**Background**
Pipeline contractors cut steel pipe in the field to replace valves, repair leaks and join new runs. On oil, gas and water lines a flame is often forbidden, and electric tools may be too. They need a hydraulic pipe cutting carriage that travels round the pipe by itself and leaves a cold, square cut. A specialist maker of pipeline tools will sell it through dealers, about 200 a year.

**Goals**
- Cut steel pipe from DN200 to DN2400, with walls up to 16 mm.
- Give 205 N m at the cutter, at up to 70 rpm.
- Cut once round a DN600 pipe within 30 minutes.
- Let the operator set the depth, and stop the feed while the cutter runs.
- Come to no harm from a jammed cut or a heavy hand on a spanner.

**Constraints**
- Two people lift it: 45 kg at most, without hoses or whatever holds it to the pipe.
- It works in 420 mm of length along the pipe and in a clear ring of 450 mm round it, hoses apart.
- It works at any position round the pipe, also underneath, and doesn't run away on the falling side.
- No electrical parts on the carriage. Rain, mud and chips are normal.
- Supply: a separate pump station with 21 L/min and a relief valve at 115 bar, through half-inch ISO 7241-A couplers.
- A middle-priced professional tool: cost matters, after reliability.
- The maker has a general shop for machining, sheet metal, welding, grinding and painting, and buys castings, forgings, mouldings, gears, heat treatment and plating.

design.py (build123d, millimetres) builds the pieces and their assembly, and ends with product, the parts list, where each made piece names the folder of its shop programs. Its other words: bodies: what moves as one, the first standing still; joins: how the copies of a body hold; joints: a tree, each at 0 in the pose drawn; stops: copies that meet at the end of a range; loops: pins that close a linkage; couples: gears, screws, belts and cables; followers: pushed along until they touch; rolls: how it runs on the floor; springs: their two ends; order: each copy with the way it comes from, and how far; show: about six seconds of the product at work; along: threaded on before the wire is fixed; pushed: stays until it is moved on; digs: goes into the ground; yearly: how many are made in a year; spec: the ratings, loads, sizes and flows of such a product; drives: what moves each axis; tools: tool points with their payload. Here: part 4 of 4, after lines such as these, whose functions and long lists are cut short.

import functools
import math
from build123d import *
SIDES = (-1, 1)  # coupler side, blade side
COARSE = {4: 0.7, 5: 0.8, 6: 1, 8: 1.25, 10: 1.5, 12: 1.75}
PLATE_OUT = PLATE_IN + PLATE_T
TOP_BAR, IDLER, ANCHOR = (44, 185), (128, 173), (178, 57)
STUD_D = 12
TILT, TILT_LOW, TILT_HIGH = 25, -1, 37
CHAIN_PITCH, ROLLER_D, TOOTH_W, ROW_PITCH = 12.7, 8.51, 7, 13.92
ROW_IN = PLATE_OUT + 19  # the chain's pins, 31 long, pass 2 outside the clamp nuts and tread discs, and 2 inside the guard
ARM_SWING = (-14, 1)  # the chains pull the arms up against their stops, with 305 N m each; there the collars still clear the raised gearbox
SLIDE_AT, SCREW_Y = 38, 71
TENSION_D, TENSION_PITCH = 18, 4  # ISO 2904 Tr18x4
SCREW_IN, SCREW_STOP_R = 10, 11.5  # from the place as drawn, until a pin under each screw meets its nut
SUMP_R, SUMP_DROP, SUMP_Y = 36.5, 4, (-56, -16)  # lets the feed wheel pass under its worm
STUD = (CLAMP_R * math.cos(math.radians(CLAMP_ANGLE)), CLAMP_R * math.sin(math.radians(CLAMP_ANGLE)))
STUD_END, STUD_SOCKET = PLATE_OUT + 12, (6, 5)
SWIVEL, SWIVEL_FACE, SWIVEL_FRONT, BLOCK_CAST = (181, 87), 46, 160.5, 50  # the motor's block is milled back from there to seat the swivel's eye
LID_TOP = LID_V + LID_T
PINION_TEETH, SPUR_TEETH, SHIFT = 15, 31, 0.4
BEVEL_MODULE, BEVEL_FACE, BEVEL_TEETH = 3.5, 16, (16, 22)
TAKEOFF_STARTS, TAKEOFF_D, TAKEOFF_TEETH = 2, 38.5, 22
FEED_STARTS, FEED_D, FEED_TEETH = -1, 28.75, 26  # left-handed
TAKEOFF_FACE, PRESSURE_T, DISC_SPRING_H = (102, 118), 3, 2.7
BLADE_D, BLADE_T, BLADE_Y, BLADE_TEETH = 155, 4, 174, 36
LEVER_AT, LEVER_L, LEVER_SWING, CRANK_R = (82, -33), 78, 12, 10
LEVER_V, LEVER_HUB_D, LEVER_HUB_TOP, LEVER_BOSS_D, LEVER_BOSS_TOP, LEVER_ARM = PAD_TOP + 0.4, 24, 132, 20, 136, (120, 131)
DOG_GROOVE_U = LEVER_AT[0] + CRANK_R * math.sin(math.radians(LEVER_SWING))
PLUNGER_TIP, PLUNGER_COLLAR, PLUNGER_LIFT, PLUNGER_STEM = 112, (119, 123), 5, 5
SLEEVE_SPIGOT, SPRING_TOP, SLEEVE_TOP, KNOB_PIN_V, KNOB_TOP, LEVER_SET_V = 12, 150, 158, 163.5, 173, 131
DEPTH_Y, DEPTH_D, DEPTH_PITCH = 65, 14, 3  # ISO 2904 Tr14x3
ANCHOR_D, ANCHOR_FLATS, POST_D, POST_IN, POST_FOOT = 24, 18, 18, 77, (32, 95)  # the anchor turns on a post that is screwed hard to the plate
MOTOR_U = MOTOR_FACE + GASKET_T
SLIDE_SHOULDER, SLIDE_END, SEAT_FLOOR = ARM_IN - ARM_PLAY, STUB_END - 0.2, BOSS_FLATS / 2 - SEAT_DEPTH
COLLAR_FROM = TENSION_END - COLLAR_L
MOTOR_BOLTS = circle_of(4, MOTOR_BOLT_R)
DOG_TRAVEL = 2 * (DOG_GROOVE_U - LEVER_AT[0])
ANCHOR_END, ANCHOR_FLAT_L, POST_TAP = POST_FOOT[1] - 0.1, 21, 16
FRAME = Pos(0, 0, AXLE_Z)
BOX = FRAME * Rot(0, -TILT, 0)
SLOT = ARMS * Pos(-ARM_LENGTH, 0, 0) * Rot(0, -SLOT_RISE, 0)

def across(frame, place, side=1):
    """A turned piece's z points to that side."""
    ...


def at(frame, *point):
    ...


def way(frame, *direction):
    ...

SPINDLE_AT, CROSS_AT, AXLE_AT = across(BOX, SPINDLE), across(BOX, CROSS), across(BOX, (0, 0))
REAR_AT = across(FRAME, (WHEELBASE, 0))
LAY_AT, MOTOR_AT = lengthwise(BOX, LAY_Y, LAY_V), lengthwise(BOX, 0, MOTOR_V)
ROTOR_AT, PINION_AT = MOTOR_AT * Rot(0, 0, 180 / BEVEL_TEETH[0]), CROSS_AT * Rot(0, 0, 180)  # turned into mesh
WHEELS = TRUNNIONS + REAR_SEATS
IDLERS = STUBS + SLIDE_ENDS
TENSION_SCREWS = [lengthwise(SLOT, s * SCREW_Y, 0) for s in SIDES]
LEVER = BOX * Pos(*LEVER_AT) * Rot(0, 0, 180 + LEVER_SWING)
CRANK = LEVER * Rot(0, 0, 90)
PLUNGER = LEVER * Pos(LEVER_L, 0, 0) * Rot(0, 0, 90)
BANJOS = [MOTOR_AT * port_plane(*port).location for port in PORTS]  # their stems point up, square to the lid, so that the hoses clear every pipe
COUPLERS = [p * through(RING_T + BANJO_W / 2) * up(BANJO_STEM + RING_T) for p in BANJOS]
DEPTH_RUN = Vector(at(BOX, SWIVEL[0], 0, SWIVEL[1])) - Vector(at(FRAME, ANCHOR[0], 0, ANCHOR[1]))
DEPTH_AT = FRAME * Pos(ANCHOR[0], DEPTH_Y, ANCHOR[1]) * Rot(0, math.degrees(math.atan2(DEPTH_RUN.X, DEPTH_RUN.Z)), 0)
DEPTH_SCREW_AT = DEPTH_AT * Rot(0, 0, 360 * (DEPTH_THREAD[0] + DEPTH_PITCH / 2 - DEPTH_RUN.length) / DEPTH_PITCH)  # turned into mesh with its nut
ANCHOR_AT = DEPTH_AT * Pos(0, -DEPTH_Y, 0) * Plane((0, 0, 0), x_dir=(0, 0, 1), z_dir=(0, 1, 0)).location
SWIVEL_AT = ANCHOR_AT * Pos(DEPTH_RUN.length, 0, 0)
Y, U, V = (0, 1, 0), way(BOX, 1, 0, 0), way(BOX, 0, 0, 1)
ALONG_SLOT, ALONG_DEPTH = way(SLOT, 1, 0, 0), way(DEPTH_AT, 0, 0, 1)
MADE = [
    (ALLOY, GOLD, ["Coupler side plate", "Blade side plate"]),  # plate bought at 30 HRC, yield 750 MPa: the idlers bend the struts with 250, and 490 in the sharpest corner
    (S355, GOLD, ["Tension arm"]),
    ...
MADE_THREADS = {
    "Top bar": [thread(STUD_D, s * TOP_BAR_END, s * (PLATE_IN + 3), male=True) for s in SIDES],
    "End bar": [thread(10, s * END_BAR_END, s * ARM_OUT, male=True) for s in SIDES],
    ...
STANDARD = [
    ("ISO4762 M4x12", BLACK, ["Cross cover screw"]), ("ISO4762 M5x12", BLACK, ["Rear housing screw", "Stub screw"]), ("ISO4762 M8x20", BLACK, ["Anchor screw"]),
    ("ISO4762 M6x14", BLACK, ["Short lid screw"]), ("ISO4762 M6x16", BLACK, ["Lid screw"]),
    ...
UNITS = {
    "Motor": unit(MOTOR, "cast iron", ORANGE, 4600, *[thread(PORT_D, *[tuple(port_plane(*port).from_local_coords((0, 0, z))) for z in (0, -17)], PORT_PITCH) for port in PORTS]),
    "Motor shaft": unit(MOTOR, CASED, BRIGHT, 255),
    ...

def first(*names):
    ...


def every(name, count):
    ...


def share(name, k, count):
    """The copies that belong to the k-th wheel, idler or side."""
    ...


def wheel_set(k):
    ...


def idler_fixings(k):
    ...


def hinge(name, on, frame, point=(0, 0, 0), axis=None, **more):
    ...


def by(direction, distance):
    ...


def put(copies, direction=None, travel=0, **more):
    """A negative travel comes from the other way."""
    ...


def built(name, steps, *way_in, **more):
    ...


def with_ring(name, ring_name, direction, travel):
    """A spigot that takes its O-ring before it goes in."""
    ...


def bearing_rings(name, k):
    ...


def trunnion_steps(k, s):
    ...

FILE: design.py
def side_steps(k, s, plate, *further):
    return built(f"side {k}", [
        put(f"Pivot bush-{k}"), put(f"Tension arm-{k}", Y, s * 20), put(plate, Y, s * 20), put(f"Arm stop screw-{k}", Y, -s * 25), put(f"Arm stop nut-{k}", Y, s * 15),
        put(f"Rear bearing housing-{k}", Y, -s * 25), put(share("Rear housing screw", k, 4), Y, -s * 25),
        put(bearing_rings("Rear", k), Y, s * 20), put(f"Idler stub-{k}", Y, s * 20), put(share("Stub screw", k, 4), Y, s * 45), *further], Y, s * 140)


def idler_steps(k, s):
    return [*built(f"idler {k}", [put(f"Idler sprocket-{k}"), put(bearing_rings("Idler", k), Y, -s * 30), put(f"Idler circlip-{k}", Y, -s * 15)], Y, s * 35),
            *[put(f"Idler {name}-{k}", Y, s * 30) for name in ("washer", "plain washer", "lock washer", "screw")]]


def wheel_steps(k, s):
    return [put(f"Wheel key-{k}", way(WHEELS[k - 1], 1, 0, 0), 12),
            *built(f"wheel {k}", [put(f"Wheel sprocket-{k}"), put(f"Tread disc-{k}", Y, -s * 20), put(share("Disc screw", k, 4), Y, -s * 25)], Y, s * 45),
            *[put(f"Wheel {name}-{k}", Y, s * 30) for name in ("washer", "lock washer", "screw")]]


def screw_steps(k):
    """A tension screw takes its pin and head before it goes into the end bar."""
    return built(f"tension screw {k}", [
        put(f"Tension screw-{k}"), put(f"Screw stop pin-{k}", way(SLOT, 0, 0, 1), -20), put(f"Tolerance ring-{k}", in_place="opened"), put(f"Head snap ring-{k}", in_place="opened"),
        put(f"Screw head-{k}", ALONG_SLOT, -25)], ALONG_SLOT, -135, lead=TENSION_PITCH, at=at(TENSION_SCREWS[k - 1], 0, 0, 0))


def banjo_steps(k, coupler_name):
    under, over, stem = share("Banjo ring", k, 3)
    return [put(under, Y, -40), put(f"Banjo-{k}", Y, -40), put(over, Y, -20), put(f"Banjo bolt-{k}", Y, -50), *[put(copy, way(BANJOS[k - 1], 1, 0, 0), 30) for copy in (stem, coupler_name)]]


SPINDLE_TORQUE = 205  # N m
SLIDE_RANGE = (0, COLLAR_FROM - SEAT_FLOOR - SLIDE_AT)  # from the slot's end to the collars, with the screws as drawn
SCREW_RANGE = [mm / TENSION_PITCH * 360 for mm in (-SLIDE_RANGE[1], SCREW_IN)]  # 66 of take-up, all of it clear of the gearbox at every depth


def depth_turns(tilt):
    """Degrees of the depth screw that bring the gearbox to a tilt."""
    run = (FRAME * Rot(0, -tilt, 0) * Pos(SWIVEL[0], 0, SWIVEL[1])).position - (FRAME * Pos(ANCHOR[0], 0, ANCHOR[1])).position
    return round((DEPTH_RUN.length - run.length) / DEPTH_PITCH * 360)


product = {
    "name": "Self-travelling hydraulic pipe cutter",
    "yearly": 200,
    "pieces": {
        **{name: {"folder": name.lower().replace(" ", "_"), "material": material, "finish": finish, **({"threads": MADE_THREADS[name]} if name in MADE_THREADS else {})}
           for material, finish, names in MADE for name in names},
        **{name: {"bought": size, "finish": finish} for size, finish, names in STANDARD for name in names},
        **UNITS},
    "bodies": {
        "frame": first("Coupler side plate", "Blade side plate", "Top bar"),
        "gearbox": [
            *first("Housing", "Sight glass", "Sight glass ring", "Drain plug", "Drain plug ring", "Lid gasket", "Lid", "Lid screw ring", "Data plate", "Lever plate", "Lever bush", "Motor gasket", "Motor", "Female coupler",
                   "Male coupler", "Web cup", "Cross cup", "Cross cover", "Spindle front cup", "Spindle back cup", "Shim ring", "Spindle cover", "Spindle nose", "Nose O-ring", "Spindle seal",
                   "Nose bearing cup", "Swivel eye", "Eye dowel", "Eye screw", "Eye foot screw", "Guard bracket", "Guard", "Arrow plate", "Bearing pusher", "Pusher O-ring", "Nose cap", "Adjusting screw", "Adjusting nut"),
            *[copy for count, names in (
                (2, ("Clamp stud", "Short lid screw", "Lid dowel", "Stop pin", "Banjo", "Banjo bolt", "Cover O-ring", "Guard rivet", "Worm shaft cup", "Axle bearing outer ring", "Trunnion", "Trunnion O-ring", "Axle seal")),
                (3, ("Cross cover screw", "Bracket screw")), (4, ("Motor screw", "Bearing shim", "Spindle cover screw", "Nose cap screw")), (5, ("Spindle nose screw",)), (6, ("Lid screw", "Drive rivet", "Banjo ring")),
                (8, ("Trunnion screw",))) for name in names for copy in every(name, count)]],
        **{f"clamp nut {k}": [f"Clamp nut-{k}"] for k in (1, 2)},
        "motor": first("Motor shaft", "Motor key", "Bevel pinion", "Pinion set screw"),
        "cross shaft": first("Pinion shaft", "Bevel key", "Bevel wheel", "Bevel spacer", "Web cone", "Cross cone"),
        "spindle": [*first("Spindle", "Worm key", "Spur key", "Spur wheel", "Spindle spacer", "Takeoff worm", "Spindle front cone", "Spindle back cone", "Nose bearing needles",
                           "Drive flange", "Blade", "Blade collar", "Cone washer", "Arbor nut"), *every("Drive pin", 2)],
        "worm shaft": [*first("Worm shaft", "Clutch clip", "Dog circlip"), *every("Dog key", 2), *every("Worm shaft cone", 2)],
        # The wheel is held on the hub by friction only, and slips under overload
        "clutch": first("Clutch hub", "Takeoff wheel", "Pressure plate", "Disc spring", "Clutch nut"),
        "dog": ["Dog-1"],
        "front axle": [*first("Front axle", "Feed key", "Feed wheel", "Axle spacer"), *every("Axle bearing inner ring", 2), *wheel_set(1), *wheel_set(2)],
        "rear axle": ["Rear axle-1", *every("Rear bearing inner ring", 2), *wheel_set(3), *wheel_set(4)],
        **{f"idler {k}": [f"Idler sprocket-{k}", f"Idler bearing outer ring-{k}", f"Idler circlip-{k}"] for k in (1, 2, 3, 4)},
        "arms": ["End bar-1", *every("Tension arm", 2), *every("End bar nut", 2), *every("Tension nut", 2)],
        "sliding bar": ["Sliding bar-1", *every("Sprocket spacer", 2), *idler_fixings(3), *idler_fixings(4)],
        # The heads are held on the screws by friction only, and slip under overload
        **{f"tension screw {k}": [f"{name}-{k}" for name in ("Tension screw", "Screw head", "Tolerance ring", "Head snap ring", "Screw stop pin", "Screw collar", "Collar pin")] for k in (1, 2)},
        "lever": first("Lever", "Crank shaft", "Crank pin", "Crank O-ring", "Lever pin", "Plunger sleeve", "Sleeve set screw", "Plunger spring"),
        "plunger": first("Plunger", "Knob", "Knob pin"),
        "swivel": ["Swivel nut-1"],
        "depth screw": first("Depth screw", "Depth head", "Depth head pin", "Upper thrust washer", "Lower thrust washer", "Depth lock nut"),
        "anchor": ["Screw anchor-1"]},
    # The clamp studs, the set screws and the countersunk screws are put in with threadlocker, which is listed as no join
    "joins": [
        ["Pivot bush-1", "Coupler side plate-1", "press"], ["Pivot bush-2", "Blade side plate-1", "press"], ["Lever bush-1", "Lid-1", "press"], ["Crank pin-1", "Crank shaft-1", "press"],
        *[[pin, "Lid-1", "press"] for pin in every("Stop pin", 2) + every("Drive rivet", 6)], *[[pin, "Drive flange-1", "press"] for pin in every("Drive pin", 2)],
        *[[pin, "Housing-1", "press"] for pin in [*every("Lid dowel", 2), "Eye dowel-1"]],
        ["Nose bearing cup-1", "Spindle nose-1", "press"], *[[f"Idler bearing outer ring-{k}", f"Idler sprocket-{k}", "press"] for k in (1, 2, 3, 4)],
        *[[f"{part}-{k}", f"{seat}-{k}", how] for k in (1, 2) for part, seat, how in (
            ("Collar pin", "Screw collar", "press"), ("Screw stop pin", "Tension screw", "press"), ("Tolerance ring", "Tension screw", "press"), ("Tolerance ring", "Screw head", "press"),
            ("Head snap ring", "Screw head", "snap"))],
        ["Lever pin-1", "Crank shaft-1", "press"], ["Knob pin-1", "Knob-1", "press"], ["Depth head pin-1", "Depth screw-1", "press"],
        *[[f"Axle seal-{k}", f"Trunnion-{k}", "press"] for k in (1, 2)], ["Spindle seal-1", "Spindle nose-1", "press"], *[[nut, "End bar-1", "press"] for nut in every("Tension nut", 2)],
        *[[f"Idler circlip-{k}", f"Idler sprocket-{k}", "snap"] for k in (1, 2, 3, 4)], *[[clip, "Worm shaft-1", "snap"] for clip in first("Clutch clip", "Dog circlip")], ["Guard-1", "Guard bracket-1", "weld"]],
    "joints": [
        hinge("gearbox", "frame", FRAME, axis=by(Y, -1), range=[TILT_LOW - TILT, TILT_HIGH - TILT], after={"clamp nut 1": 90, "clamp nut 2": 90}, holds_by=["Clamp nut-1", "Coupler side plate-1"]),
        *[hinge(f"clamp nut {k}", "gearbox", across(BOX, STUD, s), (0, 0, PLATE_OUT), type="screw", pitch=COARSE[STUD_D], range=[0, (STUD_END - PLATE_OUT) / COARSE[STUD_D] * 360], comes_out=True)
          for k, s in enumerate(SIDES, 1)],
        hinge("anchor", "frame", ANCHOR_AT, (0, 0, (POST_IN + ANCHOR_END) / 2)),
        hinge("depth screw", "anchor", DEPTH_AT, range=[depth_turns(TILT_HIGH), depth_turns(TILT_LOW)], after={"clamp nut 1": 90, "clamp nut 2": 90}, holds_by=["Swivel nut-1", "Depth screw-1"]),
        hinge("swivel", "anchor", DEPTH_AT, (0, 0, DEPTH_RUN.length), type="slide", range=[-depth_turns(tilt) / 360 * DEPTH_PITCH for tilt in (TILT_LOW, TILT_HIGH)]),
        hinge("spindle", "gearbox", SPINDLE_AT), hinge("cross shaft", "gearbox", CROSS_AT, (0, 0, 40)), hinge("motor", "gearbox", MOTOR_AT, (0, 0, MOTOR_U + 15)),
        hinge("worm shaft", "gearbox", LAY_AT), hinge("clutch", "gearbox", LAY_AT, (0, 0, sum(TAKEOFF_FACE) / 2)),
        hinge("dog", "worm shaft", LAY_AT, (0, 0, DOG_GROOVE_U), type="slide", range=[-DOG_TRAVEL, 0]),
        hinge("front axle", "gearbox", AXLE_AT), hinge("rear axle", "frame", REAR_AT),
        hinge("lever", "gearbox", LEVER, (0, 0, LID_TOP), range=[-2 * LEVER_SWING, 0], after={"plunger": PLUNGER_LIFT}, holds_by=["Plunger-1", "Lid-1"]),
        hinge("plunger", "lever", PLUNGER, (0, 0, LEVER_BOSS_TOP), type="slide", range=[0, PLUNGER_LIFT]),
        # On a pipe the chains hold the arms up against their stops and the sliding bar against the collars; each screw is wound out until its head slips
        hinge("arms", "frame", FRAME, axis=Y, range=ARM_SWING, holds_by="load"),
        hinge("sliding bar", "arms", SLOT, (SLIDE_AT, 0, 0), ALONG_SLOT, type="slide", range=SLIDE_RANGE, holds_by="load"),
        *[hinge(f"tension screw {k}", "arms", p, type="screw", pitch=TENSION_PITCH, range=SCREW_RANGE) for k, p in enumerate(TENSION_SCREWS, 1)],
        *[hinge(f"idler {k}", "frame" if k < 3 else "sliding bar", p, (0, 0, ROW_IN + TOOTH_W)) for k, p in enumerate(IDLERS, 1)]],
    "stops": [
        *[{"joint": "gearbox", "at": tilt - TILT, "between": ["Clamp stud-1", "Coupler side plate-1"]} for tilt in (TILT_LOW, TILT_HIGH)],
        {"joint": "lever", "at": 0, "between": ["Lever-1", "Stop pin-2"]}, {"joint": "lever", "at": -2 * LEVER_SWING, "between": ["Lever-1", "Stop pin-1"]},
        {"joint": "plunger", "at": 0, "between": ["Knob-1", "Plunger sleeve-1"]}, {"joint": "plunger", "at": PLUNGER_LIFT, "between": ["Plunger-1", "Plunger sleeve-1"]},
        *[{"joint": "arms", "at": swing, "between": ["Tension arm-1", "Arm stop screw-1"]} for swing in ARM_SWING],
        *[{"joint": f"tension screw {k}", "at": SCREW_RANGE[1], "between": [f"Screw stop pin-{k}", f"Tension nut-{k}"]} for k in (1, 2)],
        {"joint": "sliding bar", "at": SLIDE_RANGE[0], "between": ["Sliding bar-1", "Tension arm-1"]}, {"joint": "sliding bar", "at": SLIDE_RANGE[1], "between": ["Sliding bar-1", "Screw collar-1"]}],
    "loops": [{"between": ["swivel", "gearbox"], "at": at(SWIVEL_AT, 0, 0, DEPTH_Y), "axis": Y}],
    "couples": [
        {"follows": "cross shaft", "drive": "spindle", "ratio": -SPUR_TEETH / PINION_TEETH, "between": ["Pinion shaft-1", "Spur wheel-1"]},
        {"follows": "motor", "drive": "cross shaft", "ratio": -BEVEL_TEETH[1] / BEVEL_TEETH[0], "between": ["Bevel pinion-1", "Bevel wheel-1"]},
        {"follows": "clutch", "drive": "spindle", "ratio": -TAKEOFF_STARTS / TAKEOFF_TEETH, "between": ["Takeoff wheel-1", "Takeoff worm-1"]},
        {"follows": "swivel", "drive": "depth screw", "ratio": -DEPTH_PITCH / 360, "between": ["Swivel nut-1", "Depth screw-1"]},
        {"follows": "front axle", "drive": "worm shaft", "ratio": -FEED_STARTS / FEED_TEETH, "between": ["Feed wheel-1", "Worm shaft-1"]}],
    "followers": [{"joint": "dog", "between": ["Dog-1", "Crank pin-1"], "pushed": True}, {"joint": "worm shaft", "between": ["Dog-1", "Clutch hub-1"], "pushed": True}],
    "springs": [{"copy": "Plunger spring-1", "from": ["plunger", at(PLUNGER, 0, 0, PLUNGER_COLLAR[1])], "to": ["lever", at(PLUNGER, 0, 0, SPRING_TOP)]}],
    "rolls": {"along": [1, 0, 0], "wheels": [["front axle", "Tread disc-1", "Tread disc-2"], ["rear axle", "Tread disc-3", "Tread disc-4"]], "driven_by": "front axle"},
    "digs": ["Blade-1"],
    # Supply: 21 L/min of oil from a separate pump station, through the two couplers; 60 bar give the rated torque, the relief valve's 115 the peak. The carriage has no electrics.
    "drives": [{"joint": "spindle", "by": ["Motor-1", "Motor shaft-1"], "rated": SPINDLE_TORQUE, "peak": 2 * SPINDLE_TORQUE, "speed": 420}],
    "tools": [{"on": "Spindle-1", "at": at(SPINDLE_AT, 0, 0, BLADE_Y + BLADE_T / 2), "payload_kg": 1.5}],
    "order": [
        put("Housing-1"), put("Worm shaft cup-2", U, -115), put("Web cup-1", Y, 105),
        put("Spur wheel-1", path=[by(Y, -14), by(V, 150)]),
        *built("spindle", [put("Spindle-1"), put(first("Worm key", "Spur key"), U, 20), put("Spindle front cone-1", Y, 150)], Y, 185),
        put("Spindle spacer-1", Y, -130), put("Takeoff worm-1", Y, -70), put("Spindle back cone-1", Y, -30), put("Spindle back cup-1", Y, -30),
        put("Bearing shim-1", Y, -20), put("Shim ring-1", Y, -20),
        *with_ring("Spindle cover-1", "Cover O-ring-1", Y, -25), put(every("Spindle cover screw", 4), Y, -25),
        put("Spindle front cup-1", Y, 145),
        *built("nose", [put("Spindle nose-1"), put(first("Nose bearing cup", "Nose bearing needles"), Y, -65), put("Spindle seal-1", Y, -20), put("Nose O-ring-1", in_place="opened")], Y, 135),
        put(every("Spindle nose screw", 5), Y, 70),
        *built("clutch", [put("Clutch hub-1"), *[put(copy, U, 35) for copy in first("Takeoff wheel", "Pressure plate", "Disc spring", "Clutch nut")], put("Dog-1", U, -15)],
               path=[by(V, 7), by(Y, 2.5), by(V, 90)]),
        *built("worm shaft", [put("Worm shaft-1"), put("Worm shaft cone-1", U, -20), put("Worm shaft cone-2", U, 105), put("Dog circlip-1", U, 75),
                              put("Dog key-1", V, 15), put("Dog key-2", V, -15)], U, -195),
        put("Clutch clip-1", V, 70), put("Worm shaft cup-1", U, -30), *with_ring("Bearing pusher-1", "Pusher O-ring-1", U, -20), put("Nose cap-1", U, -15), put(every("Nose cap screw", 4), U, -25),
        put("Adjusting screw-1", U, -20), put("Adjusting nut-1", U, -15),
        put("Feed wheel-1", path=[by(V, -SUMP_DROP), way(BOX, -0.8, 8, 0), by(Y, 10), by(V, 1.5), by(Y, 57), way(BOX, 0.8, 0, 2.5), by(V, 40), by(U, 12), by(V, 105)]),
        *built("front axle", [put("Front axle-1"), put("Feed key-1", U, 15)], Y, 235), put("Axle spacer-1", Y, -85),
        *trunnion_steps(1, -1), *trunnion_steps(2, 1),
        put("Web cone-1", Y, 105), *built("bevel wheel", [put("Bevel wheel-1"), put("Bevel spacer-1", Y, -20)], V, 90),
        *built("cross shaft", [put("Pinion shaft-1"), put("Bevel key-1", U, -20), put("Cross cone-1", Y, 25)], Y, 105),
        put("Cross cup-1", Y, 30), put("Bearing shim-2", Y, 20), *with_ring("Cross cover-1", "Cover O-ring-2", Y, 25), put(every("Cross cover screw", 3), Y, 25),
        put("Motor gasket-1", U, 20),
        *built("motor", [put(first("Motor", "Motor shaft")), put("Motor key-1", way(ROTOR_AT, 1, 0, 0), 15), put("Bevel pinion-1", U, -45), put("Pinion set screw-1", way(ROTOR_AT, 1, 0, 0), 15)], U, 65),
        *[put(f"Motor screw-{k}", path=[by(U, 28), by(V, math.copysign(60, x))]) for k, (x, _) in enumerate(MOTOR_BOLTS, 1)],
        *banjo_steps(1, "Female coupler-1"), *banjo_steps(2, "Male coupler-1"),
        put(first("Sight glass ring", "Drain plug ring"), Y, -15), put(first("Sight glass", "Drain plug"), Y, -25), put(every("Lid dowel", 2), V, 15), put("Lid gasket-1", V, 15),
        *built("lid", [
            put("Lid-1"), put("Lever bush-1", V, -25), put(every("Stop pin", 2), V, 15), put(first("Data plate", "Lever plate"), V, 15), put(every("Drive rivet", 6), V, 15),
            *built("crank", [put("Crank shaft-1"), put("Crank pin-1", V, -15), put("Crank O-ring-1", in_place="opened")], V, -65),
            *built("lever", [
                put("Lever-1"),
                *built("plunger", [put("Plunger sleeve-1"), put("Plunger spring-1", V, -40), put("Plunger-1", V, -60), put("Knob-1", V, 20), put("Knob pin-1", way(PLUNGER, 1, 0, 0), 25)], V, 30),
                put("Sleeve set screw-1", way(PLUNGER, 1, 0, 0), -12)], V, 25),
            put("Lever pin-1", way(CRANK, 1, 0, 0), 30)], V, 50),
        put("Lid screw ring-1", V, 15), put(every("Lid screw", 6) + every("Short lid screw", 2), V, 25), put("Clamp stud-1", Y, -30), put("Clamp stud-2", Y, 30),
        put("Eye dowel-1", Y, 15), put("Swivel eye-1", Y, 60), put("Eye screw-1", Y, 60), put("Eye foot screw-1", Y, 25), put("Swivel nut-1", Y, 45),
        put("Depth screw-1", ALONG_DEPTH, -110, lead=DEPTH_PITCH, at=at(DEPTH_AT, 0, 0, 0)), put("Depth head-1", ALONG_DEPTH, 30), put("Depth head pin-1", way(DEPTH_SCREW_AT, 1, 0, 0), 25),
        *[put(copy, ALONG_DEPTH, -40) for copy in first("Upper thrust washer", "Screw anchor", "Lower thrust washer", "Depth lock nut")],
        *side_steps(2, 1, "Blade side plate-1", put("Anchor post-1", Y, -15), put("Anchor screw-1", Y, 25)), put(first("Top bar", "Rear axle"), Y, -250),
        *built("tensioner", [
            put("End bar-1"), put(every("Tension nut", 2), ALONG_SLOT, -35), *screw_steps(1), *screw_steps(2),
            put("Sliding bar-1", ALONG_SLOT, 100), put(every("Screw collar", 2), ALONG_SLOT, 20), put(every("Collar pin", 2), way(SLOT, 0, 0, 1), 30)], Y, -250),
        *side_steps(1, -1, "Coupler side plate-1"),
        *[put([f"{name}-{k}" for name in ("Top bar nut", "End bar nut", "Clamp nut", "Sprocket spacer")], Y, s * 45) for k, s in enumerate(SIDES, 1)],
        *[step for k, s in enumerate(SIDES * 2, 1) for step in idler_steps(k, s) + wheel_steps(k, s)],
        *built("guard", [put("Guard-1"), put("Guard bracket-1", Y, -20), put("Arrow plate-1", V, 15), put(every("Guard rivet", 2), V, 15)], Y, 75), put(every("Bracket screw", 3), Y, 70),
        *built("drive flange", [put("Drive flange-1"), put(every("Drive pin", 2), Y, 20)], Y, 60), *[put(copy, Y, 60) for copy in first("Blade", "Blade collar", "Cone washer", "Arbor nut")]],
    "show": [
        {"move": {"arms": ARM_SWING[1], "sliding bar": SLIDE_RANGE[1]}, "seconds": 0.8},
        {"move": {"tension screw 1": -1440, "tension screw 2": -1440, "sliding bar": SLIDE_RANGE[1] - 4 * TENSION_PITCH, "idler 3": 30, "idler 4": 30, "clamp nut 1": 90, "clamp nut 2": 90}, "seconds": 1.2},
        {"move": {"depth screw": depth_turns(11), "spindle": 720}, "seconds": 1.6},
        {"move": {"clamp nut 1": 0, "clamp nut 2": 0, "spindle": 900}, "seconds": 0.4, "steady": True},
        {"move": {"spindle": 3600}, "seconds": 3, "steady": True}],
    "spec": {
        "grams": 36000,
        "loads": [{"joint": "spindle", "newton_metres": SPINDLE_TORQUE}],
        "flows": [{"of": "oil", "bar": 115, "in": at(COUPLERS[1], 0, 0, 60), "out": at(COUPLERS[0], 0, 0, 60), "bore": 8}]},
}
